We need a 10 inch FPV quadcopter, the kind a pilot flies through a nose camera, to carry survey sensors and relief kits over open country. The buyer supplies complete flying kits to a large utility and faces price talks every year, so whatever we quote now will be squeezed again. Plan on 10,000 a year. I want parts and labour under 250 dollars without the battery.

It has to carry 3 kg underneath, on a bracket with four M3 screws on a 20 mm square or in a 20 mm strap. Each rotor must reach 38 N at full throttle, and the aircraft has to stand that. The pilot straps on a six-cell pack, 22.2 V and 0.9 kg, with an XT60 plug. Without the pack I want it under 950 g. With propellers on and the antenna off, it must fit a 650 by 600 mm shelf bay. The camera is the common 19 mm type with M2 side screws, and the pilot must be able to tilt it by hand from level to 35 degrees up. The boards use the usual 30.5 mm square hole pattern. Technicians must get a Micro-USB plug (body 10.6 by 8.5 mm) in without opening anything. It flies on dry days from dusty fields, and people will clip branches, so a broken corner has to be replaceable on site with hand tools.

We're a small shop that cuts flat sheet and assembles aircraft. There's money for a few small tools, but none for a big one. Assembly is by hand, by people with a day's training, so make it hard to put together wrongly.

# The design

## What 3 kg asks of four rotors

Aircraft, pack and payload weigh 0.92 + 0.9 + 3 = 4.82 kg, or 47 N. Each rotor hovers at 11.8 N. The load cases are:

- 38 N upward at any motor
- payload at 3 g: 3 × 9.81 × 3 = 88 N
- pack at 3 g: 27 N

I estimate that a 10 × 5 three-blade propeller needs 0.58 N m at 15,500 rpm for 38 N. A 900 rpm/V motor gives 60/(2π × 900) = 0.0106 N m per ampere: 0.32 N m at 30 A continuous and 0.61 N m at 58 A for seconds. Full thrust is therefore a burst. Hover takes 0.58 × 11.8/38 = 0.18 N m, well inside the rating. The thrust reaches the lower bearing through an M3 screw, a washer and an O-ring under the shaft. The screw sees 38/5 = 8 MPa; how far the O-ring lets the rotor rise is to be tested.

Four motors at 58 A would draw 232 A, but the XT60 bears 60 A. The flight controller allows 120 A for 5 s, then holds 60 A. I estimate 107 N and 66 N of total thrust at those limits; the lower is 1.4 times the laden weight.

## Where the rotors go

The rotors stand 336 mm apart across and 270 mm fore and aft, which leaves 16 mm between front and rear blade tips. A square with the same 431 mm diagonal has 305 mm sides. Seen from the lens, a front disc begins at its hub's bearing less its half angle: 73 − 53 = 20 degrees off the nose in the square, 80 − 48 = 32 here. The wide layout leaves the pilot a clearer view.

Diagonal rotors turn alike, so yaw can be steered apart from pitch. A propeller of the wrong hand would push down and could flip the aircraft at take-off. So the seats of the counter-clockwise motors have two pins, those of the clockwise ones three, and each hub has holes to match. On the wrong seat a hub stands 7 mm high. Its nut then finds 16 − 8 − 7 = 1 mm of stud, half of it chamfer, which is less than one turn of thread. A plain hub fits neither seat, so propellers, spares too, must be ordered with their holes.

## A frame that breaks one corner at a time

| Layout | Result |
|---|---|
| One moulded frame | needs the big tool we can't buy |
| Body and arms cut as one plate | one broken arm scraps the frame |
| Separate arms clamped between plates | chosen |

Each arm is 8 mm thick and 11.2 mm wide. Two M3 bolts clamp its root between 3 mm belly and lower plates. The bolts sit 11 mm apart across the arm, so a sideways knock at the motor, 184 mm out, would load them 184/11 = 17 times over. A 2 mm brace on each side ties front arm to rear arm so that they share it.

One arm shape serves all four corners, two of them turned over. One brace shape serves both sides. So does one guard: both have the Micro-USB notch, since a plain guard on the right would shut the plug out.

## Which sheet the frame needs

The arm bends at the lower plate's edge, 176 mm from the motor. Moment is 38 × 0.176 = 6.7 N m; the chamfered section has a modulus of 115 mm³, so stress is 58 MPa. Tip rise is FL³/3EI with I = 460 mm⁴.

| Sheet | E along the arm | Rise at 38 N | Cost and mass |
|---|---|---|---|
| Carbon-epoxy | 60 GPa | 2.5 mm | dearest |
| Glass-epoxy | 20 GPa | 7.5 mm | dearer than phenolic, a third heavier |
| Phenolic laminate | 8.6 GPa | 17.5 mm | cheapest |

The price aim speaks for phenolic laminate, and it holds 58 MPa in the arm. But the frame would be soft, and its top plate would yield before every rotor reaches 38 N. Two rotors bend the waist with 2 × 38 × 0.135 = 10.3 N m. If top and lower plate, 37.5 mm apart, bore that alone, each middle standoff would push with 10.3/0.0375/2 = 137 N and bend the top plate with 137 × 17.5 = 2400 N mm. Half the plate's width, 13.5 × 2 mm, has a modulus of 9 mm³, so stress is 267 MPa. Phenolic bears about 100 MPa, carbon-epoxy about 500.

Glass-epoxy is too heavy: at 0.25 g/cm³ more than carbon-epoxy, the 133 cm³ of arms and body plates would gain 33 g, and the 950 g limit leaves only 30 g.

Arms and body plates are therefore carbon-epoxy. This is an estimate, so the frame is to be tested with 38 N at all four motors.

## Payload below, pack above

Four press nuts on the 20 mm square sit in the belly plate with their heads on top, so the payload pulls them into the plate: 88/4 = 22 N each at 3 g. The plate's waist takes the 20 mm strap. The pack lies on a 3 mm rubber pad, clear of the 1.65 mm screw heads.

## Boards, camera and wiring in 35 mm

Nut, two 10 mm silicone columns and lock nut stack to 26.4 mm. Standoffs of 35 mm leave room for wires above. The speed controller lies lowest, near the motor leads; the flight controller rides above it, softly held. The carbon plates conduct, so the receiver is sleeved and the buzzer's board lies on insulating tape.

The camera turns between two plates 19 mm apart that stand in slots in the body plates. Arc slots stop it at 0 and 40 degrees, and friction holds it. Tight screws would need a key at every change, so a wave washer under each head presses with about 10 N, and thread lock keeps the screw where it is set. Both faces of each plate rub, at the lock screws 5.3 mm off the axis and at the pivots: 2 × 2 × 0.2 × 10 × (5.3 + 1.8) = 57 N mm, or 4 N of a finger at the lens rim, 15 mm out. The camera's own 8 g pull with less than 1 N mm at 3 g. The lens rim swings to √(15² + 6.5²) = 16.3 mm ahead of the axis; the plates' noses reach 16.8 mm.

Motor leads lie on the arms under ties and tape. A tie on the right guard's rear sleeve takes the pull on the battery leads. Camera, receiver, video and ribbon plugs have 3, 4, 5 and 8 ways, so none fits another's socket. Buzzer and beacon share a 2-way plug and are wired alike.

## How each piece is made

| Pieces | Material | Process and what it asks |
|---|---|---|
| Body plates, arms, braces, camera plates | arms and body plates carbon-epoxy; braces and camera plates phenolic laminate | routed flat, with the dust drawn off; relieved corners at tabs and slots |
| Eight standoffs | aluminium 7075-T6 | turned from bar, tapped at both ends, anodised |
| Side guards, tail mount, rod holders | TPU | injection moulded in small tools; drafted walls and sleeve bores; the tail mount's tool needs three slides, and its antenna hole is drilled |
| Battery pad | EPDM | one stroke of a steel-rule die |
| Flight controller | FR4 | parts placed and reflowed |
| Motors, propellers, speed controller, camera, radio, fasteners | – | bought |

At 10,000 a year the small moulds beat printing. Three moulds and the pad's die fit the brief's few small tools in number; their price has still to be asked. Guards and tail mount press over the standoffs with 0.25 mm of grip, and the top plate nips them, so they need no screws.

## Building and mending it

The eight root bolts stand in the belly plate as dowels. Arms with their motors drop over them, then the lower plate, and the bolts are driven from below. Braces, boards, camera and mounts follow. The top plate closes the body; propellers go on last.

To change an arm, cut its ties and tape, then remove the propeller, four motor screws, two brace bolts and two root bolts. The motor stays on its leads.

## Check against the brief

The model below lacks the lead plugs of motors and arm capacitors, and the legs; both hold up its release, and so do the tests.

| Target | Verdict |
|---|---|
| 38 N a rotor | one motor alone: to be tested, since an estimated 0.58 of 0.6 N m leaves only 3%; all four at once: **missed**, the supply limit leaves 107/4 = 27 N each (to ask the buyer: must all four reach 38 N together, with a bigger plug than the XT60?); frame: to be tested, with an estimated 267 MPa in a top plate that bears about 500 |
| Carry 3 kg | thrust met: 66 N held against 47 N; frame to be tested, at hover (arm 18 MPa) and at 107/47 = 2.3 g, the most that the supply allows |
| Under 950 g | to be weighed: pieces of about 880 g and an estimated 40 g of leads make 920 g, which leaves only 30 g for lead plugs and legs |
| 650 × 600 mm bay | met: 590 × 524 mm |
| Tilt to 35° | range met: 40°; by hand: to be tested, at an estimated 4 N of a finger |
| Micro-USB access | met: the board's socket faces the right guard's notch, 13 mm wide for a 10.6 mm plug, 1.3 mm below its underside and open at the top |
| Payload bracket and strap, XT60, 19 mm camera, 30.5 mm boards | met; a 20 mm strap's edges lie on the waist's rounded corners |
| Corner replaced on site | met for arm and propeller, with hand tools, new ties, tape and thread lock; **missed** for a broken motor or front arm's capacitor, whose leads are soldered; each needs a keyed plug, for which room on the arm has to be found |
| Hard to misassemble | met for arms, braces, guards, board plugs and propellers, each of which fits only its own kind of motor; **missed** for the motors: one at the wrong corner takes the wrong propeller and can flip the aircraft at take-off, and so can one that runs backwards because two of its three black leads were swapped in soldering; the two kinds need keyed lead plugs that can't be swapped |
| Dusty fields | to be tested: guards shield the boards, but each has a notch, and the motor windings are open |
| Under 250 dollars | not costed; served by shared shapes and small moulds; carbon-epoxy, the pinned seats and the holes in the propellers' hubs add to it, and so will lead plugs and legs, so parts and labour must be priced with them before release |

Weak spots, all open:

- An arm at 15 N/mm under a 0.11 kg motor and propeller rings near 59 Hz, which will limit how sharply the controller can be tuned. If trial flights show it unsteady under load, the arm must be made thicker. Until it has borne its test, this frame is for trial builds, not laden service.
- There are no legs. Empty, it rests on the ties under the front arms' capacitors and on screw heads under the rear arms; laden, it starts from a stand under its arms. Set down empty, its rear brace bolts clear a flat floor by only about a tenth of a millimetre. A hard landing can crush a live capacitor, and a laden aircraft can tip over on its payload: legs under the arms must keep capacitors and payload off the ground; for their height, the buyer must name the tallest payload.
- The lens has only half a millimetre of cover behind the camera plates' noses. A branch can still strike it and blind the pilot, so it needs a guard or longer noses.

design.py (build123d, millimetres) builds the pieces and their assembly, and ends with product, the parts list, where each made piece names the folder of its shop programs. Its other words: bodies: what moves as one, the first standing still; joins: how the copies of a body hold; joints: a tree, each at 0 in the pose drawn; holds_by: the pair that keeps a setting, or hand, or load; stops: copies that meet at the end of a range; cables: drawn only; order: each copy with the way it comes from, and how far; show: about six seconds of the product at work; in_place: wound, tied or threaded where it sits; carries: the load of its use; yearly: how many are made in a year; spec: the ratings, loads, sizes and flows of such a product; drives: what moves each axis; tools: tool points with their payload; balances: it walks, flies, swims or balances. Part 1 of 2:

FILE: design.py
"""The nose points to -y, the aircraft's left is +x."""
from math import atan2, cos, radians, sin, sqrt, tan

from build123d import *


# ---- Rotor layout ----
MOTOR_X, MOTOR_Y = 168, 135
CORNERS = {"front left": (1, -1), "rear left": (1, 1), "rear right": (-1, 1), "front right": (-1, -1)}
BLADE_ANGLE = {"front left": 93, "rear left": 19, "rear right": 78, "front right": 56}
# Diagonal rotors turn alike (1: counter-clockwise from above), or yaw could not be steered apart from pitch.
SPIN = {"front left": 1, "rear left": -1, "rear right": 1, "front right": -1}

# ---- Plate stack ----
BELLY_T, ARM_T, LOWER_T, TOP_T, BRACE_T, CHEEK_T, SKID_T = 3, 8, 3, 2, 2, 2.5, 2.25
STANDOFF_D, STANDOFF_L, STANDOFF_THREAD, STANDOFF_DRILL, STANDOFF_CHAMFER = 6, 35, 8, 11, 0.3
CAP_HEAD_D, CAP_HEAD_H = 5.5, 3  # ISO 4762 M3
Z_ARM = 13
Z_BELLY = Z_ARM - BELLY_T
Z_LOWER = Z_ARM + ARM_T
Z_DECK = Z_LOWER + LOWER_T
Z_TOP = Z_DECK + STANDOFF_L
Z_ROOF = Z_TOP + TOP_T

# ---- Hole patterns ----
M2, M3, M5 = 2, 3, 5
M2_CLEAR, M3_CLEAR, M3_CORE = 2.2, 3.2, 2.5
CLINCH_SHANK, CLINCH_HOLE = 4.2, 4.15
SINK_D = 6.8  # ISO 10642 M3
ACCESS_D = 6  # passes the head of a stack bolt
LEAD_IN, SLOT_LEAD_IN = 0.3, 0.5
RELIEF_D = 1.6  # frees the corners of tabs and their slots
NOSE_POST, MID_POST, TAIL_POST = (15.7, -85.5), (12, 36), (9.5, 98)
ROOT_NUT = (18.6, 27)
STACK_PITCH, MINI_PITCH = 30.5, 20  # the two standard board squares
BAY_Y = 65


def pair(x, y):
    return [(x, y), (-x, y)]


def four(x, y, about=0):
    return [(sx * x, about + sy * y) for sx, sy in CORNERS.values()]


POSTS = pair(*NOSE_POST) + four(*MID_POST) + pair(*TAIL_POST)
STACK_HOLES = four(STACK_PITCH / 2, STACK_PITCH / 2)
BAY_HOLES = four(STACK_PITCH / 2, STACK_PITCH / 2, BAY_Y)

# ---- Plate outlines: the left half from nose to tail, as (x, y, corner radius) ----
WAIST = [(25.2, -29.5, 3), (20, -18, 4), (20, -12.5, 1.5), (17, -10, 1.5), (17, 10, 1.5), (20, 12.5, 1.5), (20, 18, 4), (25.2, 29.5, 3)]
LOWER_EDGE = [(0, -98, 8), (7.5, -96.5, 2), (11, -100.5, 2), (17, -95, 10), (21.5, -85.5, 6), (16.5, -78, 3), (18, -44, 5), *WAIST,
              (18.8, 42.5, 4), (18.8, 52.5, 3), (14, 58.5, 4), (14, 73, 3), (18.8, 77.5, 2), (18.8, 83.5, 2), (14.5, 87.5, 2),
              (13, 105, 3), (7, 105, 1.5), (5.5, 102.5, 1.5)]
TOP_EDGE = [(0, -85.5, 8), (7, -88, 6), (10, -95, 1.5), (17.5, -92, 6), (21.2, -84.5, 6), (15.7, -78, 3), (15.5, -45, 6), (16.6, -41.5, 6),
            (16.4, -33.5, 4), (13.5, -29.5, 4), (13.5, 25, 8), (16.5, 32, 8), (17, 39, 10), (11.4, 84, 3), (16.2, 89, 2), (13, 104.5, 2),
            (7.5, 106.5, 1.5), (5.5, 96.5, 2), (0, 93.5, 4)]
TOP_SLOT = [(0, -79.5, 1.5), (3.8, -74.5, 2), (3.8, -49.5, 2), (0, -44.5, 1.5)]
TOP_WINDOW = [(0, 40.5, 2), (9.3, 48, 2), (4, 73.5, 2), (0, 77.5, 2)]
TOP_PORT_D, TOP_PORT_Y, TOP_TIE_X, TOP_TIE_SLOT = 7.9, 85.5, 6.5, (4, 2.1)
BELLY_EDGE = [(7, -40, 4), (12, -42, 4), (18, -40.5, 4), *WAIST, (18, 40.5, 4), (12, 42, 4), (7, 40, 4)]
PAYLOAD_NUTS = four(MINI_PITCH / 2, MINI_PITCH / 2)  # M3 on a 20 square: a payload's bracket seats on the flat between the root bolts
CAN_SLOT, CAN_SLOT_X = (3.6, 1.8), 5.5  # for the supply capacitor's tie
CHIN_EDGE = [(0, -100, 8), (7, -98.5, 2), (11, -102, 2), (17.5, -96, 10), (21.8, -85.5, 6), (16.5, -77.5, 2), (0, -83.5, 5)]
CHIN_WINDOW = [(1.5, -95, 1.5), (6.5, -95, 1.5), (8.5, -85, 1.5), (1.5, -87.5, 1.5)]
TAIL_EDGE = [(0, 92, 4), (5, 93.5, 3), (14.6, 91, 2), (13.8, 105.5, 3), (7, 105.5, 1.5), (5.5, 102, 1.5)]

# ---- Camera and its plates ----
CAMERA_W = 19  # micro camera bay
CAMERA_Y, CAMERA_Z, CAMERA_TILT, CAMERA_TILT_MAX = -92, Z_DECK + STANDOFF_L / 2, 20, 40  # the lens stays behind the plates' noses at every tilt
CAMERA_FRONT, CAMERA_BACK, CAMERA_PLUG_Z, LENS_D, LENS_REACH = 6, 8, 4, 14, 15
CHEEK_X = (CAMERA_W + CHEEK_T) / 2
FOOT_TABS, HEAD_TAB, TAB_PLAY = [(-95, -89), (-74, -67.5)], (-86.5, -80), 0.3
CHEEK_NOSE = [(-94.5, Z_TOP, 0), (-94.5, Z_ROOF, 0.5), (-98.5, Z_ROOF, 1), (-109.5, Z_DECK + 17, 6), (-102, Z_DECK, 1)]
CHEEK_BACK = [(-67.5, Z_DECK + 7, 2), (-70.5, Z_DECK + 10, 2), (-86.5, Z_DECK + 12, 1.5), (-88.5, Z_DECK + 15, 1.5), (-80, Z_DECK + 29.5, 2)]
CAMERA_LOCK, CAMERA_THREAD = 5.3, 4  # the lock screws run in the arc slot under the tilt axis
M2_WASHER_D, M2_WASHER_T = 5, 0.3  # ISO 7089; they bridge the arc slots
M2_SPRING_D, M2_SPRING_T = 4.5, 0.5  # wave washers at their set height; a hand can overcome their friction

# ---- Arm: u runs outward from the motor axis, v toward the brace ----
ROOT_MID = ((MID_POST[0] + ROOT_NUT[0]) / 2, (MID_POST[1] + ROOT_NUT[1]) / 2)
ARM_ANGLE = atan2(MOTOR_Y - ROOT_MID[1], MOTOR_X - ROOT_MID[0])
ARM_HALF, ARM_CHAMFER = 5.6, 0.8
ARM_ROOT = [(24, 30.6, 2), (23.5, 23.5, 3.5), (16.5, 21.5, 3.5), (5, 33, 3), (0.1, 33, 1.2), (0.1, 40.3, 1.2), (18.3, 40.3, 4)]  # in body x, y
ARM_PAD = [(-18, ARM_HALF, 8), (-12.5, 8, 4), (-8, 14, 3), (0, 10, 3), (7.5, 14, 3), (11, 9.8, 3), (19.5, 7.5, 12)]
ARM_TIP = (28.5, 0, 3)
ARM_WINDOW = [(10.5, 0, 1.6), (14, 4.8, 1.6), (20.5, 0, 1.6), (14, -4.8, 1.6)]
ARM_LUG = [(-45, ARM_HALF, 2), (-47.5, 12.8, 3), (-63, 12.8, 3), (-69, ARM_HALF, 2)]
BRACE_BOLTS = [(-51.5, 8.5), (-60, 8.5)]
MOTOR_PCD, MOTOR_PCD_SMALL, MOTOR_OPENING = 19, 16, 7.25  # standard motor faces


def on_arm(x, y):
    """Body x, y as u, v of the rear left arm."""
    x, y = x - MOTOR_X, y - MOTOR_Y
    return x * cos(ARM_ANGLE) + y * sin(ARM_ANGLE), x * sin(ARM_ANGLE) - y * cos(ARM_ANGLE)


def by_arm(corner, u, v, z):
    """The point at u, v of a corner's arm."""
    sx, sy = CORNERS[corner]
    return (sx * (MOTOR_X + u * cos(ARM_ANGLE) + v * sin(ARM_ANGLE)), sy * (MOTOR_Y + u * sin(ARM_ANGLE) - v * cos(ARM_ANGLE)), z)


# ---- Side brace, bolted under the arms' lugs: its rear half, about its own middle ----
BRACE_X, BRACE_W = 123, 8
BRACE_END = [(BRACE_W / 2, 36, 80), (12.5, 100.5, 3), (10, 105.5, 2), (-BRACE_W / 2, 96, 3)]
BRACE_WINDOW = [(3.5, 68, 1), (6.7, 68, 1), (10.2, 94.5, 1), (3.5, 91, 1)]
BRACE_HOLES = [(x - BRACE_X, side * y) for x, y, _ in (by_arm("rear left", u, v, 0) for u, v in BRACE_BOLTS) for side in (1, -1)]

# ---- Motor, 2815 outrunner; heights from its mounting face ----
MOTOR_D, MOTOR_H, MOTOR_STUD = 34, 32, 16
BASE_D, BASE_H, TUBE_D = 30, 4, 14
STATOR_D, STATOR_H, STATOR_Z, YOKE_D, TEETH, TOOTH_W = 28, 15, 8.5, 17, 12, 2.4  # insulated laminations of 0.2; seven turns a tooth, in delta
END_TURN, LEAD_EXIT = 2, 13
AIR_GAP, POLES, POLE_ARC, RING_WALL, RING_Z, RING_H = 0.25, 14, 20, 0.9, 5, 20.5
BACK_IRON = 1.6  # the ring's wall behind the magnets, which carries their flux
BEARING_D, BEARING_W, BEARING_Z = 11, 5, (3.5, 19.5)  # 685
RACE_INNER, RACE_OUTER, BALL_D, BALLS = 6.9, 9.2, 1.6, 8
SEAT_D, CAP_RIM, CAP_RISE, CAP_WALL, CAP_WINDOWS = 14, 2, 3, 1.5, 6
CORD, WASHER_D, WASHER_T, KEEPER_L = 1, 7, 0.5, 5
CORD_SQUEEZE = 0.2  # the washer seats on the shaft's end and squeezes the O-ring, which preloads both bearings
SHAFT_PRESS, BOSS_D, COLLAR_H = 0.015, 10, 1  # the shaft's interference in the cap's boss; its collar takes the propeller nut's pull
SEAT_TEETH, SEAT_TOOTH_R, SEAT_TOOTH_L, SEAT_TOOTH_H = 12, 5.7, 2, 0.25  # they bite into the propeller's hub
# Pins on the seat, by the way the motor turns. On the wrong ones a hub stands so high that its nut finds no full turn of thread.
SEAT_PINS, PIN_D, PIN_H, PIN_PLAY = {1: 2, -1: 3}, 1.8, 7, 0.2
SHAFT_Z = BEARING_Z[0] - CORD + CORD_SQUEEZE

# ---- Propeller, 10 x 5 inch, three blades; bought with the holes for its seat's pins, balanced by its maker ----
PROP_D, BLADES = 254, 3
HUB_D, HUB_H = 18, 8
BLADE_LAND, ROOT_LANDS = 0.6, [6.2, 4.2, 2.2, 1]  # thickness of the rounded edges, which swell toward the hub
EDGE_BULGE = 0.4  # of that thickness
# The blades cone upward, so that their own pull offsets the bending by thrust. Their roots flare and blend into the hub.
# radius, chord, thickness, blade angle, leading edge's y and z
BLADE = [(3, 14, 7, 0, 7, 3.7), (7, 12.4, 6.2, 6, 6.2, 4.1), (12, 12.6, 4.9, 17, 6.2, 5), (20, 16, 3.6, 26, 8, 6.3), (30, 19.5, 2.7, 28, 9.8, 6.9),
         (45, 21.5, 2.2, 24, 11, 7), (60, 20.5, 1.9, 18.5, 10.8, 7), (80, 17.5, 1.6, 14, 9.3, 7), (100, 13.5, 1.3, 11.5, 7.2, 7.1),
         (114, 10, 1.1, 10, 5.4, 7.2), (122, 7.4, 1, 9.5, 3.9, 7.2), (PROP_D / 2, 3.5, 0.9, 9, 1.8, 7.2)]
AEROFOIL = [(0, 0, 0), (0.04, 0.9, 0.2), (0.35, 1.4, 0.1), (0.7, 0.55, 0), (1, 0, 0)]  # control points: along the chord, above, below

# ---- Board stack ----
BOARD_T, BOARD_HOLE = 1.6, 4
NUT_H, LOCK_NUT_H = 2.4, 4
COLUMN_D, COLUMN_H = 6, 10
Z_COLUMN = Z_DECK + NUT_H
Z_ESC = Z_COLUMN + (COLUMN_H - BOARD_T) / 2
Z_FC = Z_ESC + COLUMN_H
ESC_W, ESC_L, SOLDER_H = 44, 48, 0.8
PHASE_PADS = [(11.5, 22), (15.5, 22), (19.5, 22)]
BATTERY_PAD = (3, 21.5)
SPARE_PADS, CAN_PAD = [(5, -22.8), (8, -22.8)], (4, 14.5)  # the capacitors' pads lie under the board, out of the ribbon plug's way
ESC_SOCKET, RIBBON_SLACK = (-4, -18), 10  # the ribbon's loop lets the flight controller lift off its bolts
FC_W, FC_R = 38, 3
USB_SOCKET = (5.6, 7.5, 2.7)  # Micro-B, at the board's right edge
SH_PITCH, SH_DEPTH, SH_H, SH_PLUG = 1, 4.25, 2.9, 2  # JST SH
SH_MOUTH = 18
# ways, x, at the front (-1) or the rear (1), on top (1) or below (-1)
# Each pinout has a size of its own, so no plug fits a socket that would harm it; buzzer and beacon are wired alike.
FC_SOCKETS = {"controller": (8, -4, -1, -1), "camera": (3, -4.5, -1, 1), "receiver": (4, 4.5, -1, 1),
              "buzzer": (2, 6.5, -1, -1), "video": (5, 6.5, 1, 1), "beacon": (2, 6.5, 1, -1)}
PLUG_NAMES = {8: "Ribbon plug", 5: "Video plug", 4: "Signal plug", 3: "Camera plug", 2: "Two-way plug"}
# The supply capacitor is tied down on foam; stranded leads join it to the speed controller, which floats on its columns.
CAN_D, CAN_L, CAN_X, CAN_Y, CAN_TIE_Y, CAN_FOAM = 10, 20, -2, 26.5, 42.5, (6, 17, 1)
CAN_LEG, CAN_LEG_X = 1, 2.5
CAN_Z = Z_DECK + CAN_FOAM[2] + CAN_D / 2

# ---- Radio and video ----
VTX_W, SINK_W, SINK_NECK, SINK_H, FINS = 36, 34, 20, 8, 11
Z_VTX = Z_DECK + NUT_H
VTX_SOCKET_X = 7
RECEIVER, RECEIVER_Y = (14, 20, 4), -63
# The buzzer lies across the deck: its blue case outboard, its pale sounder inboard of that, both on one board
BUZZER, SOUNDER, BUZZER_X, BUZZER_Y = (9, 8, 10.5), (8, 7.5, 10.5), 23, -46.5
BUZZER_BOARD = (24, 8, 1.5)  # its inner end is taped to the lower plate
SOUNDER_X, BUZZER_BOARD_X = BUZZER_X - (BUZZER[0] + SOUNDER[0]) / 2, BUZZER_X + (BUZZER[0] - BUZZER_BOARD[0]) / 2
# A red sleeve binds the buzzer's in-line plug to the left nose standoff
NOSE_SLEEVE_L, NOSE_SLEEVE_T, NOSE_SLEEVE_GRIP, NOSE_SLEEVE_Z, NOSE_WINDOW = 30, 0.5, 0.06, Z_DECK + 2, (4.5, 13)
NOSE_PLUG_D, NOSE_PLUG_L, NOSE_PLUG_ANGLE, NOSE_LEAD_Z = 7, 28, 55, 9
NOSE_PLUG = ((STANDOFF_D + NOSE_PLUG_D) / 2 * cos(radians(NOSE_PLUG_ANGLE)), (STANDOFF_D + NOSE_PLUG_D) / 2 * sin(radians(NOSE_PLUG_ANGLE)))
MAST_FOOT, MAST_LEAN, MAST_L = (0, 122.5, Z_DECK + 61.5), 34, 171
SMA_THREAD, SMA_PITCH, SMA_HOLE, SMA_AF, SMA_STUD, SMA_TAIL = 6.35, 0.706, 6.5, 8, 8, 11  # SMA, 1/4-36
SMA_WASHER_D, SMA_WASHER_T = 10, 0.5
SMA_TOP, STEM_D, RADOME_D, RADOME_H = 17, 3.4, 16, 12
# Each rod starts under its arm, passes beneath the motor, and has a slight set where it leaves its ferrule
ROD_U, ROD_V, ROD_Z, ROD_L, ROD_D, ROD_BALL = -23.5, -6, Z_ARM - 4.5, 102, 1.8, 10
ROD_SET = 5.5
ROD_CLOCK = {"front left": 100, "front right": 35}  # the ferrules are turned in their holders by hand; degrees from upright toward the nose
FERRULE_D, FERRULE_CONE = 4, 2

# ---- Moulded mounts and battery pad ----
DRAFT, BORE_DRAFT, SHUT_OFF = 1, 0.6, 5  # degrees
# Each sleeve's bore narrows to a land that grips its standoff, and the top plate nips the sleeve's ends
SLEEVE_D, SLEEVE_L, SLEEVE_GRIP, GRIP_L, SLEEVE_MOUTH = 9.4, STANDOFF_L + 0.04, 0.25, 8, 0.5
GUARD_X, GUARD_Y, GUARD_T, GUARD_H, GUARD_GATE, GATE_Y, GATE_R = 24.3, 24.5, 2.4, 23, 15, 22.5, 4
USB_NOTCH_W, USB_NOTCH_Z = 13, 14  # passes the largest Micro-B plug, 10.6 x 8.5
# The tail mount's sizes count from the deck between its sleeves. Its back is a plane that leans aft from the top of the cross tube.
CROSS_TUBE_D, CROSS_TUBE_BORE, CROSS_TUBE_L, CROSS_TUBE_AT, CROSS_TUBE_R, TAIL_LEAN = 8, 4.2, 48, (10, 12.5), 0.8, 25
TRAY, TRAY_UNDER, TRAY_WALL, TRAY_R = (30, 10, 20.5), -2, 2, 2.5  # it stands square on that back
TRAY_POCKET = (14.5, 25.5)  # hollow underneath, from and to
BUTTRESS_W, BUTTRESS_DRAFT, HEEL_H = 9.8, 1.5, 7  # a buttress with a pocket in its side joins each sleeve to the back
CORING, CORING_X = [(5, 18.5, 1), (8.5, 18.5, 1), (15.3, 33, 1), (5, 33, 1)], 8.5
LEG, LEG_HEAD_X, LEG_R = (3.2, 6.5), 5.7, 1.2
SMA_SEAT, SMA_SEAT_T, SMA_SEAT_R = (15.4, 11), 2.5, 4
HOLDER_D, HOLDER_L, HOLDER_GRIP = 7.4, 8, 0.25
SADDLE_LIP, SADDLE_FOOT, SADDLE_T = 4, 4.5, 2
PAD_T, PAD_W, PAD_FROM, PAD_TO, PAD_SLANT = 3, 23, -27, 32, 20  # a pack that is strapped down over it stays clear of the screw heads
PAD_WINDOW, PAD_PITCH, PAD_ROWS, PAD_COLUMNS = (6, 8.5), 13, 3, [(-5, -8), (5, -4)]

# ---- What is tied to the arms ----
TIE_W, TIE_T, TIE_HEAD = 2.5, 0.9, (4, 4.2, 3.2)
ARM_CAN_D, ARM_CAN_L, ARM_CAN_U = 13, 36, -57.5
ARM_CAN_Z = TIE_T + ARM_CAN_D / 2
ARM_CAN_V = ARM_CHAMFER - ARM_HALF - sqrt((ARM_CAN_D / 2) ** 2 - (Z_ARM - ARM_CAN_Z) ** 2)  # it hangs under the arm's front edge
INLINE_D, INLINE_L, INLINE_U, INLINE_Z = 7, 28, -154, Z_ARM + 5.5
INLINE_V = ARM_HALF + INLINE_D / 2
# The beacon's head stands out from under the left brace, swung a little forward, and stays clear of the ground
BEACON_D, BEACON_L, BEACON_SWING, BEACON_Y = 6.2, 11.5, 22, 27
NECK_W, NECK_D, NECK_L, BEACON_TIE_Y = 6, 3.6, 16, 31  # its flat neck is tied along the brace's underside
BEACON_Z = Z_ARM - BRACE_T - NECK_D / 2
BEACON_LEAD_D, BEACON_LOOP_Y, BEACON_LOOP_W = 1.2, -4, 7.5
CAN_TIES, ARM_TIE, ROOT_TIE = (-72.5, -42.5), -88, -157
WRAP_U, WRAP_W, WRAP_T = -81.5, 10, 0.5  # cloth tape round each arm and its leads
PHASE_D, SIGNAL_D, PHASE_V, LOOM_H = 2.2, 0.8, (-0.5, 1.7, 3.9), 3.4
# A tie holds the battery leads to the right guard's rear sleeve: it takes the pull on the plug, and keeps them off the window's edges
LEAD_D, LEAD_TIE_AT, LEAD_SLANT = 4.4, (-3.2, 40, Z_DECK + GUARD_H + TIE_W), 2.6
XT60_AT, XT60_LEAN, XT60_TWIST = (0, 84, Z_DECK + 68.5), 20, 20
XT60, XT60_SHROUD, XT60_PINS = (15.5, 8, 11), 10, 7.2  # XT60

ON_FLOOR = (Align.CENTER, Align.CENTER, Align.MIN)
HANGING = (Align.CENTER, Align.CENTER, Align.MAX)


def slope(degrees):
    return tan(radians(degrees))


def outline(corners):
    """A face through (x, y, corner radius)."""
    with BuildSketch() as shape:
        Polygon(*[c[:2] for c in corners], align=None)
        for x, y, r in corners:
            if r:
                fillet(shape.vertices().sort_by_distance((x, y, 0))[0], r)
    face = shape.face()
    return face if face.normal_at().Z > 0 else -face


def both_sides(half):
    return outline(half + [(-x, y, r) for x, y, r in reversed(half) if x])


def turned(*profile):
    """A round body about z through (radius, z)."""
    with BuildPart() as part:
        with BuildSketch(Plane.XZ):
            Polygon(*profile, align=None)
        revolve(axis=Axis.Z)
    return part.part


def tab_slots(tabs):
    """Centre and length of the slots that take the camera plates' tabs."""
    return [(at, b - a + TAB_PLAY) for a, b in tabs for at in pair(CHEEK_X, (a + b) / 2)]


def slot_corners(tabs):
    return [(x + dx, y) for (x, middle), length in tab_slots(tabs) for dx, y in four((CHEEK_T + TAB_PLAY) / 2, length / 2, middle)]


def bolt_holes(places, thickness, below=False, above=False, bottom=0):
    """M3 clearance holes through a plate, with a lead-in where the bolt enters."""
    r, top = M3_CLEAR / 2, bottom + thickness
    low = [(r + LEAD_IN, bottom), (r, bottom + LEAD_IN)] if below else [(r, bottom)]
    high = [(r, top - LEAD_IN), (r + LEAD_IN, top)] if above else [(r, top)]
    hole = turned((0, bottom), *low, *high, (0, top))
    return [Pos(x, y) * hole for x, y in places]


def slot_mouth(length, z, way):
    """The lead-in of a tab slot, in the face at z that looks that way."""
    with BuildPart() as mouth:
        for depth, grow in ((0, 2 * SLOT_LEAD_IN), (SLOT_LEAD_IN, 0)):
            with BuildSketch(Plane.XY.offset(z - way * depth)):
                Rectangle(CHEEK_T + TAB_PLAY + grow, length + grow)
        loft()
    return mouth.part


# ======== Frame ========
LOWER_BOLTS = POSTS + STACK_HOLES + BAY_HOLES
LOWER_HOLES = [(four(MINI_PITCH / 2, MINI_PITCH / 2), M3_CLEAR), (four(*ROOT_NUT), CLINCH_HOLE),
               (four(MINI_PITCH / 2, MINI_PITCH / 2, BAY_Y), M2_CLEAR), (slot_corners(FOOT_TABS), RELIEF_D)]
TOP_HOLES = [(slot_corners([HEAD_TAB]), RELIEF_D)]
ROOT_BOLTS = four(*MID_POST) + four(*ROOT_NUT)
BELLY_HOLES = [(STACK_HOLES, ACCESS_D), (PAYLOAD_NUTS, CLINCH_HOLE)]


def make_lower_plate():
    with BuildPart() as plate:
        with BuildSketch():
            add(both_sides(LOWER_EDGE))
            for at, length in tab_slots(FOOT_TABS):
                with Locations(at):
                    Rectangle(CHEEK_T + TAB_PLAY, length, mode=Mode.SUBTRACT)
            with Locations(*[(CAN_X + x, y) for x, y in pair(CAN_SLOT_X, CAN_TIE_Y)]):
                SlotOverall(*CAN_SLOT, rotation=90, mode=Mode.SUBTRACT)
        extrude(amount=LOWER_T)
        for at, length in tab_slots(FOOT_TABS):
            with Locations(at):
                add(slot_mouth(length, LOWER_T, 1), mode=Mode.SUBTRACT)
        for places, d in LOWER_HOLES:
            with Locations(*places):
                Hole(d / 2)
        add(bolt_holes(LOWER_BOLTS, LOWER_T, below=True), mode=Mode.SUBTRACT)
    return plate.part


def make_top_plate():
    with BuildPart() as plate:
        with BuildSketch():
            add(both_sides(TOP_EDGE))
            add(both_sides(TOP_SLOT), mode=Mode.SUBTRACT)
            add(both_sides(TOP_WINDOW), mode=Mode.SUBTRACT)  # passes the battery leads
            with Locations((0, TOP_PORT_Y)):
                Circle(TOP_PORT_D / 2, mode=Mode.SUBTRACT)
            with Locations(*pair(TOP_TIE_X, TOP_PORT_Y)):
                SlotOverall(*TOP_TIE_SLOT, rotation=90, mode=Mode.SUBTRACT)
            for at, length in tab_slots([HEAD_TAB]):
                with Locations(at):
                    Rectangle(CHEEK_T + TAB_PLAY, length, mode=Mode.SUBTRACT)
        extrude(amount=TOP_T)
        for at, length in tab_slots([HEAD_TAB]):
            with Locations(at):
                add(slot_mouth(length, 0, -1), mode=Mode.SUBTRACT)
        for places, d in TOP_HOLES:
            with Locations(*places):
                Hole(d / 2)
        add(bolt_holes(POSTS, TOP_T, above=True), mode=Mode.SUBTRACT)
    return plate.part


def make_belly_plate():
    """A payload bolts to its press nuts, or hangs in a 20 mm strap round its waist."""
    with BuildPart() as plate:
        extrude(both_sides(BELLY_EDGE), amount=BELLY_T)
        for places, d in BELLY_HOLES:
            with Locations(*places):
                Hole(d / 2)
        add(bolt_holes(ROOT_BOLTS, BELLY_T, below=True), mode=Mode.SUBTRACT)
    return plate.part


def skid_plate(edge, post, windows=()):
    """A wear plate under one end of the body. Its countersunk face, which looks down in the aircraft, is on top."""
    with BuildPart() as plate:
        with BuildSketch():
            add(both_sides(edge))
            for window in windows:
                add(outline(window), mode=Mode.SUBTRACT)
        extrude(amount=SKID_T)
        with Locations(*[(x, y, SKID_T) for x, y in pair(*post)]):
            CounterSinkHole(M3_CLEAR / 2, SINK_D / 2, counter_sink_angle=90)
    return plate.part


def make_chin_plate():
    return skid_plate(CHIN_EDGE, NOSE_POST, [CHIN_WINDOW, [(-x, y, r) for x, y, r in CHIN_WINDOW]])


def make_tail_plate():
    return skid_plate(TAIL_EDGE, TAIL_POST)


ARM_HOLES = [on_arm(*MID_POST), on_arm(*ROOT_NUT), *BRACE_BOLTS]


def make_arm():
    """One arm serves all four corners; two of them lie turned over."""
    root = [(*on_arm(x, y), r) for x, y, r in ARM_ROOT]
    root[0], root[-1] = (root[0][0], ARM_HALF, root[0][2]), (root[-1][0], -ARM_HALF, root[-1][2])
    with BuildPart() as arm:
        extrude(outline([(u, -v, r) for u, v, r in ARM_PAD] + [ARM_TIP] + ARM_PAD[::-1] + ARM_LUG + root), amount=ARM_T / 2, both=True)
        chamfer(arm.faces().filter_by(Axis.Z).edges(), ARM_CHAMFER)
        with BuildSketch():
            add(outline(ARM_WINDOW))
            Circle(MOTOR_OPENING / 2)
            with PolarLocations((MOTOR_PCD + MOTOR_PCD_SMALL) / 4, 4, 45):
                SlotCenterToCenter((MOTOR_PCD - MOTOR_PCD_SMALL) / 2, M3_CLEAR)
        extrude(amount=ARM_T, both=True, mode=Mode.SUBTRACT)
        add(bolt_holes(ARM_HOLES, ARM_T, below=True, above=True, bottom=-ARM_T / 2), mode=Mode.SUBTRACT)
    return arm.part


def make_side_brace():
    with BuildPart() as brace:
        with BuildSketch():
            add(outline(BRACE_END + [(x, -y, r) for x, y, r in reversed(BRACE_END)]))
            for side in (1, -1):
                add(outline([(x, side * y, r) for x, y, r in BRACE_WINDOW]), mode=Mode.SUBTRACT)
        extrude(amount=BRACE_T)
        add(bolt_holes(BRACE_HOLES, BRACE_T, below=True), mode=Mode.SUBTRACT)
    return brace.part


# The camera plate's own x and y are the body's y and z, counted from the tilt axis.
FRONT_TAB, REAR_TAB = FOOT_TABS
CHEEK_EDGE = [(y - CAMERA_Y, z - CAMERA_Z, r) for y, z, r in [
    *CHEEK_NOSE, (FRONT_TAB[0], Z_DECK, 0), (FRONT_TAB[0], Z_LOWER, 0.5), (FRONT_TAB[1], Z_LOWER, 0.5), (FRONT_TAB[1], Z_DECK, 0),
    (REAR_TAB[0], Z_DECK, 0), (REAR_TAB[0], Z_LOWER, 0.5), (REAR_TAB[1], Z_LOWER, 0.5),
    *CHEEK_BACK, (HEAD_TAB[1], Z_ROOF, 0.5), (HEAD_TAB[0], Z_ROOF, 0.5), (HEAD_TAB[0], Z_TOP, 0)]]
CHEEK_HOLES = [([(0, 0)], M2_CLEAR), ([(x, y) for x, y, r in CHEEK_EDGE if not r], RELIEF_D)]
CAMERA_HOLES = [(side, z) for side in (1, -1) for z in (0, -CAMERA_LOCK)]


def make_camera_plate():
    with BuildPart() as plate:
        with BuildSketch():
            add(outline(CHEEK_EDGE))
            for start in (90, 270):
                SlotArc(Edge.make_circle(CAMERA_LOCK, start_angle=start - CAMERA_TILT_MAX, end_angle=start), M2_CLEAR, mode=Mode.SUBTRACT)
        extrude(amount=CHEEK_T)
        for places, d in CHEEK_HOLES:
            with Locations(*places):
                Hole(d / 2)
    return plate.part


def make_standoff():
    with BuildPart() as post:
        Cylinder(STANDOFF_D / 2, STANDOFF_L, align=ON_FLOOR)
        chamfer(post.edges().filter_by(GeomType.CIRCLE), STANDOFF_CHAMFER)
        with Locations(*post.faces().filter_by(Axis.Z)):
            Hole(M3 / 2, STANDOFF_THREAD)
            Hole(M3_CORE / 2, STANDOFF_DRILL)
    return post.part


# ======== The bought propellers ========
def blade_section(row, land, hand):
    r, chord, thickness, angle, y, z = row
    lead, trail = Vector(r, hand * y, z), Vector(r, hand * (y - chord * cos(radians(angle))), z - chord * sin(radians(angle)))
    camber, bulge = (thickness - land) / cos(radians(angle)), EDGE_BULGE * land
    back = [lead + (trail - lead) * t + Vector(0, 0, land / 2 + camber * above) for t, above, _ in AEROFOIL]
    face = [lead + (trail - lead) * t - Vector(0, 0, land / 2 + camber * below) for t, _, below in reversed(AEROFOIL)]
    with BuildLine() as section:
        for side, other in ((back, face), (face, back)):
            Bezier(*side)
            Bezier(side[-1], side[-1] + (side[-1] - side[-2]).normalized() * bulge, other[0] + (other[0] - other[1]).normalized() * bulge, other[0])
    return Face(section.wire())


def seat_teeth(z):
    """The ring of V teeth on a motor's propeller seat."""
    with BuildPart() as tooth:
        with BuildSketch(Plane.YZ):
            Polygon((-SEAT_TOOTH_H, z), (SEAT_TOOTH_H, z), (0, z + SEAT_TOOTH_H), align=None)
        extrude(amount=SEAT_TOOTH_L / 2, both=True)
    return [place * tooth.part for place in PolarLocations(SEAT_TOOTH_R, SEAT_TEETH).local_locations]


def seat_pins(hand, z, play=0):
    """The pins between the teeth of a seat, or with play the holes for them."""
    r, top = (PIN_D + play) / 2, z + PIN_H + play
    pin = turned((0, z), (r, z), (r, top), (0, top))
    return [place * pin for place in PolarLocations(SEAT_TOOTH_R, SEAT_PINS[hand], 180 / SEAT_TEETH).local_locations]


def propeller(hand):
    lands = ROOT_LANDS + [BLADE_LAND] * (len(BLADE) - len(ROOT_LANDS))
    with BuildPart() as blade:
        loft([blade_section(row, land, hand) for row, land in zip(BLADE, lands)])
    r = HUB_D / 2
    with BuildPart() as prop:
        add(turned((0, 0), (r - LEAD_IN, 0), (r, LEAD_IN), (r, HUB_H), (0, HUB_H)), rotation=(0, 0, 180 / BLADES))
        with PolarLocations(0, BLADES):
            add(blade.part)
        with Locations(Plane.XY.reverse()):
            CounterSinkHole(M5 / 2, M5 / 2 + LEAD_IN, counter_sink_angle=90)  # bore for an M5 shaft
        add(seat_teeth(0), mode=Mode.SUBTRACT)  # the marks that the seat's teeth press in when the nut is tightened
        add(seat_pins(hand, 0, PIN_PLAY), mode=Mode.SUBTRACT)
    return prop.part


def make_propeller_ccw():
    return propeller(1)


def make_propeller_cw():
    return propeller(-1)


# ======== Mounts ========
# They are moulded in black polyurethane, 95 Shore A.
def sleeve_bore():
    """Pushed over a standoff, wide end first."""
    land, grip = SLEEVE_L - GRIP_L, (STANDOFF_D - SLEEVE_GRIP) / 2
    wide = grip + land * slope(BORE_DRAFT)
    return turned((0, 0), (wide + SLEEVE_MOUTH, 0), (wide, SLEEVE_MOUTH), (grip, land), (grip, SLEEVE_L), (0, SLEEVE_L))


def usb_notch():
    half, flare = USB_NOTCH_W / 2, (GUARD_H - USB_NOTCH_Z) * slope(SHUT_OFF)
    return outline([(-half, USB_NOTCH_Z, 1), (half, USB_NOTCH_Z, 1), (half + flare, GUARD_H, 0), (-half - flare, GUARD_H, 0)])


def make_side_guard():
    """Keeps dirt off the board stack. Both sides have the notch, so one part serves both. The motor leads pass under its slanted ends. Wall and sleeves are thickest at the wall's top edge."""
    posts, r, end = [MID_POST, (MID_POST[0], -MID_POST[1])], SLEEVE_D / 2, MID_POST[1] + SLEEVE_D
    with BuildPart() as guard:
        with BuildSketch(Plane.XY.offset(GUARD_H)):
            with BuildLine():
                FilletPolyline(posts[0], (GUARD_X, GUARD_Y), (GUARD_X, -GUARD_Y), posts[1], radius=3)
                offset(amount=GUARD_T / 2)
            make_face()
        extrude(amount=GUARD_H, dir=(0, 0, -1), taper=DRAFT)
        with BuildSketch(Plane.YZ):
            for side in (1, -1):
                add(outline([(side * (GATE_Y - GUARD_GATE * slope(SHUT_OFF)), 0, 0), (side * GATE_Y, GUARD_GATE, GATE_R), (side * end, GUARD_GATE, 0), (side * end, 0, 0)]))
            add(usb_notch())
        extrude(amount=2 * GUARD_X, mode=Mode.SUBTRACT)
        with Locations(*posts):
            add(turned((0, 0), (r - GUARD_H * slope(BORE_DRAFT), 0), (r, GUARD_H), (r - (SLEEVE_L - GUARD_H) * slope(DRAFT), SLEEVE_L), (0, SLEEVE_L)))
            add(sleeve_bore(), mode=Mode.SUBTRACT)
    return guard.part


MAST = Location(MAST_FOOT, (-MAST_LEAN, 0, 0))
TAIL_SEAT = Plane(Pos(0, -TAIL_POST[1], -Z_DECK) * MAST)
TAIL_BACK = Plane((0, CROSS_TUBE_AT[0], CROSS_TUBE_AT[1] + CROSS_TUBE_D / 2), (-1, 0, 0), (0, cos(radians(TAIL_LEAN)), -sin(radians(TAIL_LEAN))))
TRAY_SOLE = Plane(TAIL_BACK.from_local_coords((0, TRAY_UNDER, 0)), (1, 0, 0), TAIL_BACK.y_dir)


def tail_back(z):
    """The y and z of the tail mount's back at that height."""
    return TAIL_BACK.origin.Y + (z - TAIL_BACK.origin.Z) * slope(TAIL_LEAN), z


# From the sleeves' heels round the cross tube to where the back begins
TAIL_HEEL = [(SLEEVE_D / 2, 0), (SLEEVE_D / 2 + HEEL_H * slope(SHUT_OFF), HEEL_H), (CROSS_TUBE_AT[0], CROSS_TUBE_AT[1] - CROSS_TUBE_D / 2), tail_back(TAIL_BACK.origin.Z)]


def drafted_tongue(width, nose, back, radius, at=0):
    """An outline with a rounded nose at y = nose, which widens to this width at y = back."""
    half = width / 2 - (back - nose) * slope(BUTTRESS_DRAFT)
    return outline([(at - half, nose, radius), (at + half, nose, radius), (at + width / 2, back, 0), (at - width / 2, back, 0)])


def cross_bore():
    """One half of the cross tube's bore, along z from the middle."""
    r, end = CROSS_TUBE_BORE / 2, CROSS_TUBE_L / 2
    return turned((0, 0), (r - end * slope(BORE_DRAFT), 0), (r, end), (0, end))


def buttress_coring():
    """The pocket in the left buttress."""
    mouth = TAIL_POST[0] + BUTTRESS_W / 2
    with BuildPart() as pocket:
        with BuildSketch(Plane.YZ.offset(mouth)):
            add(outline(CORING))
        extrude(amount=CORING_X - mouth, taper=DRAFT)
    return pocket.part


def tray_coring():
    front, rear = TRAY_POCKET
    with BuildPart() as pocket:
        with BuildSketch():
            with Locations((0, (front + rear) / 2)):
                RectangleRounded(TRAY[0] - 2 * TRAY_WALL, rear - front, 1)
        extrude(amount=SLEEVE_L, taper=DRAFT)
        split(bisect_by=TRAY_SOLE.offset(TRAY[1] - TRAY_WALL), keep=Keep.BOTTOM)
    return pocket.part


def buttress_side():
    """Seen from the side; the top has draft."""
    r = SLEEVE_D / 2
    top = lambda y: SLEEVE_L + (y - r) * slope(BORE_DRAFT)
    return [(-r - 1, 0), *TAIL_HEEL, tail_back(top(tail_back(SLEEVE_L)[0])), (-r - 1, top(-r - 1))]


def make_tail_mount():
    """Two sleeves carry the legs of the antenna seat, a tray that a satellite receiver is stuck on and a cross tube for a dipole; tray and tube stay empty."""
    r, (w, h, reach), head = SLEEVE_D / 2, TRAY, TAIL_SEAT.origin.Z
    with BuildPart() as a_frame:
        for side in (1, -1):
            for x, z in ((TAIL_POST[0], SLEEVE_L - 1), (LEG_HEAD_X, head)):
                with BuildSketch(Plane.XY.offset(z)):
                    back = tail_back(z)[0]
                    add(drafted_tongue(LEG[0], back - LEG[1], back + 1, LEG_R, side * x))
            loft(ruled=True)
        split(bisect_by=TAIL_SEAT.offset(-SMA_SEAT_T / 2), keep=Keep.BOTTOM)
        with BuildSketch(TAIL_SEAT):
            add(drafted_tongue(SMA_SEAT[0], -SMA_SEAT[1] / 2, SMA_SEAT[1] / 2 + 2, SMA_SEAT_R))
        extrude(amount=-SMA_SEAT_T)
        split(bisect_by=TAIL_BACK, keep=Keep.BOTTOM)
        with Locations(TAIL_SEAT):
            Hole(SMA_HOLE / 2, SMA_SEAT_T)  # SMA bulkhead
    with BuildPart() as tray:
        with BuildSketch(TAIL_BACK):
            add(both_sides([(w / 2, TRAY_UNDER - TRAY_R, 0), (w / 2, TRAY_UNDER + h, TRAY_R)]))
        extrude(amount=reach, taper=DRAFT)
        fillet(tray.faces().sort_by(Axis(TAIL_BACK.origin, TAIL_BACK.z_dir))[-1].edges(), TRAY_R - 1)
        split(bisect_by=TRAY_SOLE, keep=Keep.TOP)
    with BuildPart() as mount:
        with BuildSketch():
            for x, _ in pair(TAIL_POST[0], 0):
                add(drafted_tongue(BUTTRESS_W, -r, tail_back(SLEEVE_L + 1)[0], r - 0.5, x))
        extrude(amount=SLEEVE_L + 1)
        with BuildSketch(Plane.YZ):
            Polygon(*buttress_side(), align=None)
        extrude(amount=w, both=True, mode=Mode.INTERSECT)
        add(a_frame.part)
        add(tray.part)
        with Locations((0, *CROSS_TUBE_AT)):
            Cylinder(CROSS_TUBE_D / 2, CROSS_TUBE_L, rotation=(0, 90, 0))
        ends = mount.edges().group_by(Axis.X)
        fillet(ends[0] + ends[-1], CROSS_TUBE_R)
        add([tray_coring(), buttress_coring(), buttress_coring().mirror(Plane.YZ)], mode=Mode.SUBTRACT)
        with Locations(*[Location((0, *CROSS_TUBE_AT), (0, 90 * side, 0)) for side in (1, -1)]):
            add(cross_bore(), mode=Mode.SUBTRACT)
        with Locations(*pair(TAIL_POST[0], 0)):
            add(sleeve_bore(), mode=Mode.SUBTRACT)
    return mount.part


def make_rod_holder():
    """Its saddle takes the arm's lower front edge, either way round; its bore grips the rod's ferrule, which runs along y."""
    edge, under, r = -ARM_HALF - ROD_V, Z_ARM - ROD_Z, (FERRULE_D - HOLDER_GRIP) / 2
    with BuildPart() as holder:
        with BuildSketch(Plane.XZ):
            add(outline([(edge - SADDLE_T, 0, 0), (edge + SADDLE_T, 0, 0), (edge + SADDLE_FOOT, under - SADDLE_T, 0.5), (edge + SADDLE_FOOT, under, 0.5),
                         (edge + ARM_CHAMFER, under, 0), (edge, under + ARM_CHAMFER, 0), (edge, under + SADDLE_LIP, 0.5), (edge - SADDLE_T, under + SADDLE_LIP, 0.5)]))
            Circle(HOLDER_D / 2)
        extrude(amount=HOLDER_L / 2, both=True, taper=BORE_DRAFT)
        Cylinder(r, HOLDER_L, rotation=(90, 0, 0), mode=Mode.SUBTRACT)
        chamfer([e for e in holder.edges().filter_by(GeomType.CIRCLE) if abs(e.radius - r) < 0.01], SLEEVE_MOUTH)
    return holder.part


def pad_window(x, y):
    """Its ends slant like the pad's front edge."""
    w, l = PAD_WINDOW
    return [(x + i * w / 2, y + j * l / 2 + i * w / 2 * PAD_SLANT / PAD_W, 1) for i, j in ((-1, -1), (1, -1), (1, 1), (-1, 1))]


PAD_EDGE = [(-PAD_W / 2, PAD_FROM, 1), (PAD_W / 2, PAD_FROM + PAD_SLANT, 2), (PAD_W / 2, PAD_TO, 2), (-PAD_W / 2, PAD_TO, 2)]
PAD_WINDOWS = [pad_window(x, y + k * PAD_PITCH) for x, y in PAD_COLUMNS for k in range(PAD_ROWS)]


def make_battery_pad():
    with BuildPart() as pad:
        with BuildSketch():
            add(outline(PAD_EDGE))
            for window in PAD_WINDOWS:
                add(outline(window), mode=Mode.SUBTRACT)
        extrude(amount=PAD_T)
    return pad.part


# ======== Flight controller ========
def make_flight_controller():
    with BuildPart() as board:
        with BuildSketch():
            RectangleRounded(FC_W, FC_W, FC_R)
        extrude(amount=BOARD_T)
        with Locations(*STACK_HOLES):
            Hole(BOARD_HOLE / 2)
    return board.part


# ======== The parts of the bought motor; its leads leave toward -x ========
def make_motor_base():
    r, tube, top = BEARING_D / 2, TUBE_D / 2, BEARING_Z[1] + BEARING_W
    land = BEARING_Z[0] + BEARING_W
    with BuildPart() as base:
        add(turned((r, 0), (BASE_D / 2 - 2, 0), (BASE_D / 2, 2), (BASE_D / 2, BASE_H), (tube + 1, BASE_H), (tube + 1, STATOR_Z), (tube, STATOR_Z),
                   (tube, top), (r, top), (r, BEARING_Z[1]), (r - 0.7, BEARING_Z[1]), (r - 0.7, land), (r, land)))
        with BuildSketch():
            with PolarLocations(10.6, 3, -90, 270):
                RectangleRounded(4, 7, 1.5)  # air inlets
            with Locations((-13.5, 0)):
                RectangleRounded(10, 8, 1)  # way for the leads
            with PolarLocations(MOTOR_PCD / 2, 4, 45):
                Circle(M3 / 2)
        extrude(amount=BASE_H, mode=Mode.SUBTRACT)
    return base.part


def make_motor_stator():
    with BuildPart() as stator:
        with BuildSketch(Plane.XY.offset(STATOR_Z)):
            Circle(STATOR_D / 2)
            Circle(STATOR_D / 2 - 0.9, mode=Mode.SUBTRACT)
            with PolarLocations(STATOR_D / 2, TEETH, 180 / TEETH):
                Rectangle(3, 1.8, mode=Mode.SUBTRACT)  # slot mouths
            with PolarLocations((STATOR_D + YOKE_D) / 4 - 0.5, TEETH):
                Rectangle((STATOR_D - YOKE_D) / 2, TOOTH_W)
            Circle(YOKE_D / 2)
            Circle(TUBE_D / 2, mode=Mode.SUBTRACT)
        extrude(amount=STATOR_H)
    return stator.part


def make_motor_winding():
    middle, foot = STATOR_Z + STATOR_H / 2, STATOR_Z - END_TURN
    with BuildPart() as coil:
        for r, w in ((YOKE_D / 2 + 0.3, 4.4), (STATOR_D / 2 - 1.5, 6)):
            with BuildSketch(Plane((r, 0, middle), (0, 1, 0), (1, 0, 0))):
                RectangleRounded(w, STATOR_H + 2 * END_TURN, END_TURN)
        loft()
        with Locations((STATOR_D / 2, 0, middle)):
            Box(STATOR_D, TOOTH_W, STATOR_H, mode=Mode.SUBTRACT)
    with BuildPart() as winding:
        add(turned((10, foot - 0.8), (12, foot - 0.8), (12, foot + 0.4), (10, foot + 0.4)))  # links between the coils
        with PolarLocations(0, TEETH):
            add(coil.part)
        with Locations((1.5 - LEAD_EXIT, 0, 0.2)):
            Box(3, 7, foot - 0.6, align=ON_FLOOR)  # the three phase ends
    return winding.part


def make_bearing_outer():
    r, race = BEARING_D / 2, RACE_OUTER / 2
    shield = RACE_INNER / 2 + 0.15
    with BuildPart() as ring:
        add(turned((race, 0), (r, 0), (r, BEARING_W), (race, BEARING_W), (race, BEARING_W - 0.3), (shield, BEARING_W - 0.3), (shield, BEARING_W - 0.6),
                   (race, BEARING_W - 0.6), (race, 0.6), (shield, 0.6), (shield, 0.3), (race, 0.3)))
        with Locations((0, 0, BEARING_W / 2)):
            Torus((RACE_INNER + RACE_OUTER) / 4, BALL_D / 2 + 0.03, mode=Mode.SUBTRACT)
    return ring.part


def make_bearing_inner():
    with BuildPart() as ring:
        Cylinder(RACE_INNER / 2, BEARING_W, align=ON_FLOOR)
        Hole(M5 / 2)
        with Locations((0, 0, BEARING_W / 2)), PolarLocations((RACE_INNER + RACE_OUTER) / 4, BALLS, 180 / BALLS):
            Sphere(BALL_D / 2)
    return ring.part


def make_motor_ring():
    r, top = MOTOR_D / 2, STATOR_Z + STATOR_H
    return turned((r - RING_WALL, RING_Z), (r - 0.4, RING_Z), (r, RING_Z + 0.4), (r, RING_Z + RING_H), (r - RING_WALL, RING_Z + RING_H),
                  (r - RING_WALL, top), (r - BACK_IRON, top), (r - BACK_IRON, STATOR_Z), (r - RING_WALL, STATOR_Z))


def make_motor_magnet():
    with BuildPart() as magnet:
        with BuildSketch(Plane.XZ):
            with Locations((STATOR_D / 2 + AIR_GAP, STATOR_Z)):
                Rectangle((MOTOR_D - STATOR_D) / 2 - AIR_GAP - BACK_IRON, STATOR_H, align=Align.MIN)
        revolve(axis=Axis.Z, revolution_arc=POLE_ARC)
    return magnet.part

def motor_cap(hand):
    r, rim, bore = MOTOR_D / 2, RING_Z + RING_H, MOTOR_D / 2 - RING_WALL
    crown, nose, grip = rim + CAP_RIM + CAP_RISE, BEARING_Z[1] + BEARING_W + COLLAR_H, (M5 - SHAFT_PRESS) / 2
    with BuildPart() as cap:
        add(turned((grip, nose), (BOSS_D / 2, nose), (BOSS_D / 2, crown - CAP_WALL), (SEAT_D / 2, crown - CAP_WALL),
                   (bore - 1.2, rim + CAP_RIM - 0.9), (bore - 1.2, STATOR_Z + STATOR_H), (bore, STATOR_Z + STATOR_H), (bore, rim), (r, rim),
                   (r, rim + CAP_RIM - 0.6), (r - 0.8, rim + CAP_RIM), (SEAT_D / 2, crown), (SEAT_D / 2, MOTOR_H), (grip, MOTOR_H)))
        with BuildSketch(Plane.XY.offset(rim)):
            with PolarLocations(0, CAP_WINDOWS):
                add(outline([(8, -2.8, 1), (13.3, -5.9, 1), (14.9, 0, 8), (13.3, 5.9, 1), (8, 2.8, 1)]))
        extrude(amount=MOTOR_H, mode=Mode.SUBTRACT)
        add(seat_teeth(MOTOR_H))
        add(seat_pins(hand, MOTOR_H))
    return cap.part


def make_motor_shaft():
    top, r, collar = MOTOR_H + MOTOR_STUD, M5 / 2, BEARING_Z[1] + BEARING_W
    return turned((M3 / 2, SHAFT_Z), (r, SHAFT_Z), (r, collar), (RACE_INNER / 2, collar), (RACE_INNER / 2, collar + COLLAR_H), (r, collar + COLLAR_H),
                  (r, top - 0.5), (r - 0.5, top), (0, top), (0, SHAFT_Z + KEEPER_L + 1), (M3 / 2, SHAFT_Z + KEEPER_L + 1))


def make_motor_o_ring():
    with BuildPart() as ring:
        Torus((M5 + CORD) / 2, CORD / 2)
    return ring.part


def sleeve(d, bore, length):
    with BuildPart() as part:
        Cylinder(d / 2, length, align=ON_FLOOR)
        Hole(bore / 2)
    return part.part


# ======== Bought electronics ========
def make_speed_controller():
    with BuildPart() as board:
        with BuildSketch():
            RectangleRounded(ESC_W, ESC_L, 2)
        extrude(amount=BOARD_T)
        with GridLocations(6.5, 6, 6, 4):
            Box(5.5, 5, 1, align=HANGING)  # 24 transistors
        with Locations(*[at for pad in (CAN_PAD, *SPARE_PADS) for at in pair(*pad)]):
            Box(2, 2, SOLDER_H, align=HANGING)  # the capacitors' solder pads
        with Locations((0, 0, BOARD_T)):
            with GridLocations(26, 13, 2, 2):
                Box(5, 5, 0.9, align=ON_FLOOR)  # a processor for each motor
            with GridLocations(12, 13, 2, 2):
                Box(4, 4, 0.9, align=ON_FLOOR)  # gate drivers
            with GridLocations(3, 1, 12, 1):
                Box(1.6, 3.2, 1.6, align=ON_FLOOR)  # ceramic capacitors
            with Locations((0, 14.5)):
                Box(6.4, 3.2, 0.8, align=ON_FLOOR)  # current shunt
            with Locations(*[at for pad in PHASE_PADS for at in four(*pad)]):
                Box(3, 3.4, SOLDER_H, align=ON_FLOOR)
            with Locations(*pair(*BATTERY_PAD)):
                Box(5, 4.6, SOLDER_H, align=ON_FLOOR)
        with Locations(*STACK_HOLES):
            Hole(BOARD_HOLE / 2)
    return board.part


def sh_connector(ways):
    """A JST SH socket with its keyed plug. The mouth lies at the origin and looks toward -y."""
    width = (ways + 2) * SH_PITCH
    with BuildPart() as connector:
        Box(width, SH_DEPTH, SH_H, align=(Align.CENTER, Align.MIN, Align.MIN))
        with Locations((0, 0, SH_H / 2)):
            Box(width - 1, SH_PLUG, SH_H - 0.7, align=(Align.CENTER, Align.MAX, Align.CENTER))
        with Locations(*[(x, y, SH_H / 2 + 0.5) for x, y in pair(width / 2 - 0.4, -SH_PLUG / 2)]):
            Box(0.8, SH_PLUG, 0.8)  # keys
    return connector.part


def make_usb_socket():
    """Its mouth lies at the origin and looks toward -x."""
    depth, width, height = USB_SOCKET
    with BuildPart() as socket:
        Box(depth, width, height, align=(Align.MIN, Align.CENTER, Align.MIN))
        with Locations((0, 0, height / 2)):
            Box(depth - 1, width - 0.6, height - 0.6, align=(Align.MIN, Align.CENTER, Align.CENTER), mode=Mode.SUBTRACT)
    return socket.part


def make_column():
    low, high, r = (COLUMN_H - BOARD_T) / 2, (COLUMN_H + BOARD_T) / 2, COLUMN_D / 2
    return turned((M3 / 2, 0), (r - 0.5, 0), (r, 0.5), (r, low), (BOARD_HOLE / 2, low), (BOARD_HOLE / 2, high), (r, high),
                  (r, COLUMN_H - 0.5), (r - 0.5, COLUMN_H), (M3 / 2, COLUMN_H))


def capacitor(d, length):
    """An electrolytic can along y; its clipped legs stand out toward -y."""
    r, end = d / 2, length / 2
    with BuildPart() as can:
        with BuildSketch():
            Polygon((0, -end), (r - 0.6, -end), (r, 0.6 - end), (r, 1.6 - end), (r - 0.5, 2.2 - end), (r, 2.8 - end), (r, end - 0.6), (r - 0.6, end),
                    (r - 1.5, end), (r - 1.5, end - 0.3), (0, end - 0.3), align=None)
        revolve(axis=Axis.Y)
        with BuildSketch(Plane.XZ.offset(end)):
            with Locations(*pair(CAN_LEG_X, 0)):
                Circle(0.4)
        extrude(amount=CAN_LEG)
    return can.part


def make_can_foam():
    with BuildPart() as foam:
        Box(*CAN_FOAM, align=ON_FLOOR)
    return foam.part


def make_camera_case():
    with BuildPart() as case:
        with BuildSketch(Plane.XZ.offset(-CAMERA_BACK)):
            RectangleRounded(CAMERA_W, CAMERA_W, 2.5)
        extrude(amount=CAMERA_BACK + CAMERA_FRONT)
        chamfer(case.faces().sort_by(Axis.Y)[0].edges(), 1.5)
        with Locations((0, CAMERA_BACK, CAMERA_PLUG_Z)):
            Box(5, 2 * SH_PLUG, SH_H)  # its plug
        with Locations(*[Plane((side * CAMERA_W / 2, 0, z), z_dir=(side, 0, 0)) for side, z in CAMERA_HOLES]):
            Hole(M2 / 2, CAMERA_THREAD)
    return case.part


def make_camera_lens():
    r = LENS_D / 2
    return turned((0, CAMERA_FRONT), (r - 1, CAMERA_FRONT), (r - 1, CAMERA_FRONT + 3), (r, CAMERA_FRONT + 3.5), (r, LENS_REACH - 0.5), (r - 0.5, LENS_REACH),
                  (r - 1.5, LENS_REACH), (r - 2.5, LENS_REACH - 1), (2, LENS_REACH - 0.4), (0, LENS_REACH - 0.2))


def make_video_board():
    with BuildPart() as board:
        with BuildSketch():
            RectangleRounded(VTX_W, VTX_W, 2.5)
        extrude(amount=BOARD_T)
        Box(18, 22, 1.8, align=HANGING)  # shield can
        with Locations((VTX_SOCKET_X, 1 - VTX_W / 2, BOARD_T)):
            Box(7, SH_DEPTH + SH_PLUG - 0.25, SH_H, align=ON_FLOOR)  # socket and plug
        with Locations((0, VTX_W / 2 - 1, BOARD_T)):
            Box(3.6, 6, 3.6, align=ON_FLOOR)  # MMCX socket and plug
        with Locations(*STACK_HOLES):
            Hole(M3_CLEAR / 2)
    return board.part


def make_video_heat_sink():
    with BuildPart() as sink:
        with BuildSketch():
            Rectangle(SINK_W, SINK_NECK)
            Rectangle(SINK_NECK, SINK_NECK + 7)
        extrude(amount=SINK_H)
        with Locations((0, 0, 2)):
            with GridLocations(SINK_W / FINS, 1, FINS - 1, 1):
                Box(1.6, VTX_W, SINK_H, align=ON_FLOOR, mode=Mode.SUBTRACT)
            with GridLocations(1, 4, 1, 4):
                Box(VTX_W, 1.2, SINK_H, align=ON_FLOOR, mode=Mode.SUBTRACT)
    return sink.part


def rounded_box(size, radius):
    with BuildPart() as box:
        Box(*size, align=ON_FLOOR)
        fillet(box.edges().group_by(Axis.Z)[-1] + box.edges().filter_by(Axis.Z), radius)
    return box.part


def make_buzzer_board():
    with BuildPart() as board:
        Box(*BUZZER_BOARD, align=ON_FLOOR)
    return board.part


def make_buzzer_sounder():
    with BuildPart() as sounder:
        add(rounded_box(SOUNDER, 0.5))
        with Locations((0, 0, SOUNDER[2])):
            Hole(0.8, 2)  # sound port
    return sounder.part


def make_nose_sleeve():
    """Shrunk round the standoff at its origin and the plug beside that. The leads leave through a slit at the back."""
    with BuildSketch() as bundle:
        Circle(STANDOFF_D / 2)
        with Locations(NOSE_PLUG):
            Circle(NOSE_PLUG_D / 2)
        make_hull()
    with BuildPart() as wrap:
        with BuildSketch():
            add(offset(bundle.sketch, NOSE_SLEEVE_T, mode=Mode.PRIVATE))
            add(offset(bundle.sketch, -NOSE_SLEEVE_GRIP / 2, mode=Mode.PRIVATE), mode=Mode.SUBTRACT)
        extrude(amount=NOSE_SLEEVE_L)
        with BuildSketch(Plane.XZ.offset(-NOSE_PLUG[1])):
            with Locations((NOSE_PLUG[0], NOSE_LEAD_Z)):
                SlotOverall(*NOSE_WINDOW[::-1], rotation=90)
        extrude(amount=-NOSE_PLUG_D, mode=Mode.SUBTRACT)
    return wrap.part


def make_beacon():
    """Its neck runs along y."""
    with BuildPart() as beacon:
        with BuildSketch(Plane.XZ):
            SlotOverall(NECK_W, NECK_D)
        extrude(amount=NECK_L / 2, both=True)
        r = BEACON_D / 2
        with Locations(Rot(0, 0, -BEACON_SWING) * Rot(0, 90, 0)):
            add(turned((0, 0), (NECK_D / 2 - 0.3, 0), (r, NECK_D), (r, BEACON_L - 3.5), (r - 0.7, BEACON_L - 1.5), (r - 2.1, BEACON_L), (0, BEACON_L)))
        with Locations((0, 0, NECK_D / 2)):
            Box(BRACE_W + 0.2, NECK_L, BRACE_T, align=ON_FLOOR, mode=Mode.SUBTRACT)  # its soft sleeve gives way to the brace
    return beacon.part


def make_antenna_socket():
    with BuildPart() as socket:
        add(turned((0, -SMA_TAIL), (2, -SMA_TAIL), (2, -SMA_SEAT_T), (SMA_THREAD / 2, -SMA_SEAT_T), (SMA_THREAD / 2, SMA_STUD), (0, SMA_STUD)))
        with BuildSketch(Plane.XY.offset(-SMA_SEAT_T)):
            RegularPolygon(SMA_AF / 2, 6, major_radius=False, rotation=30)
        extrude(amount=-2)
    return socket.part
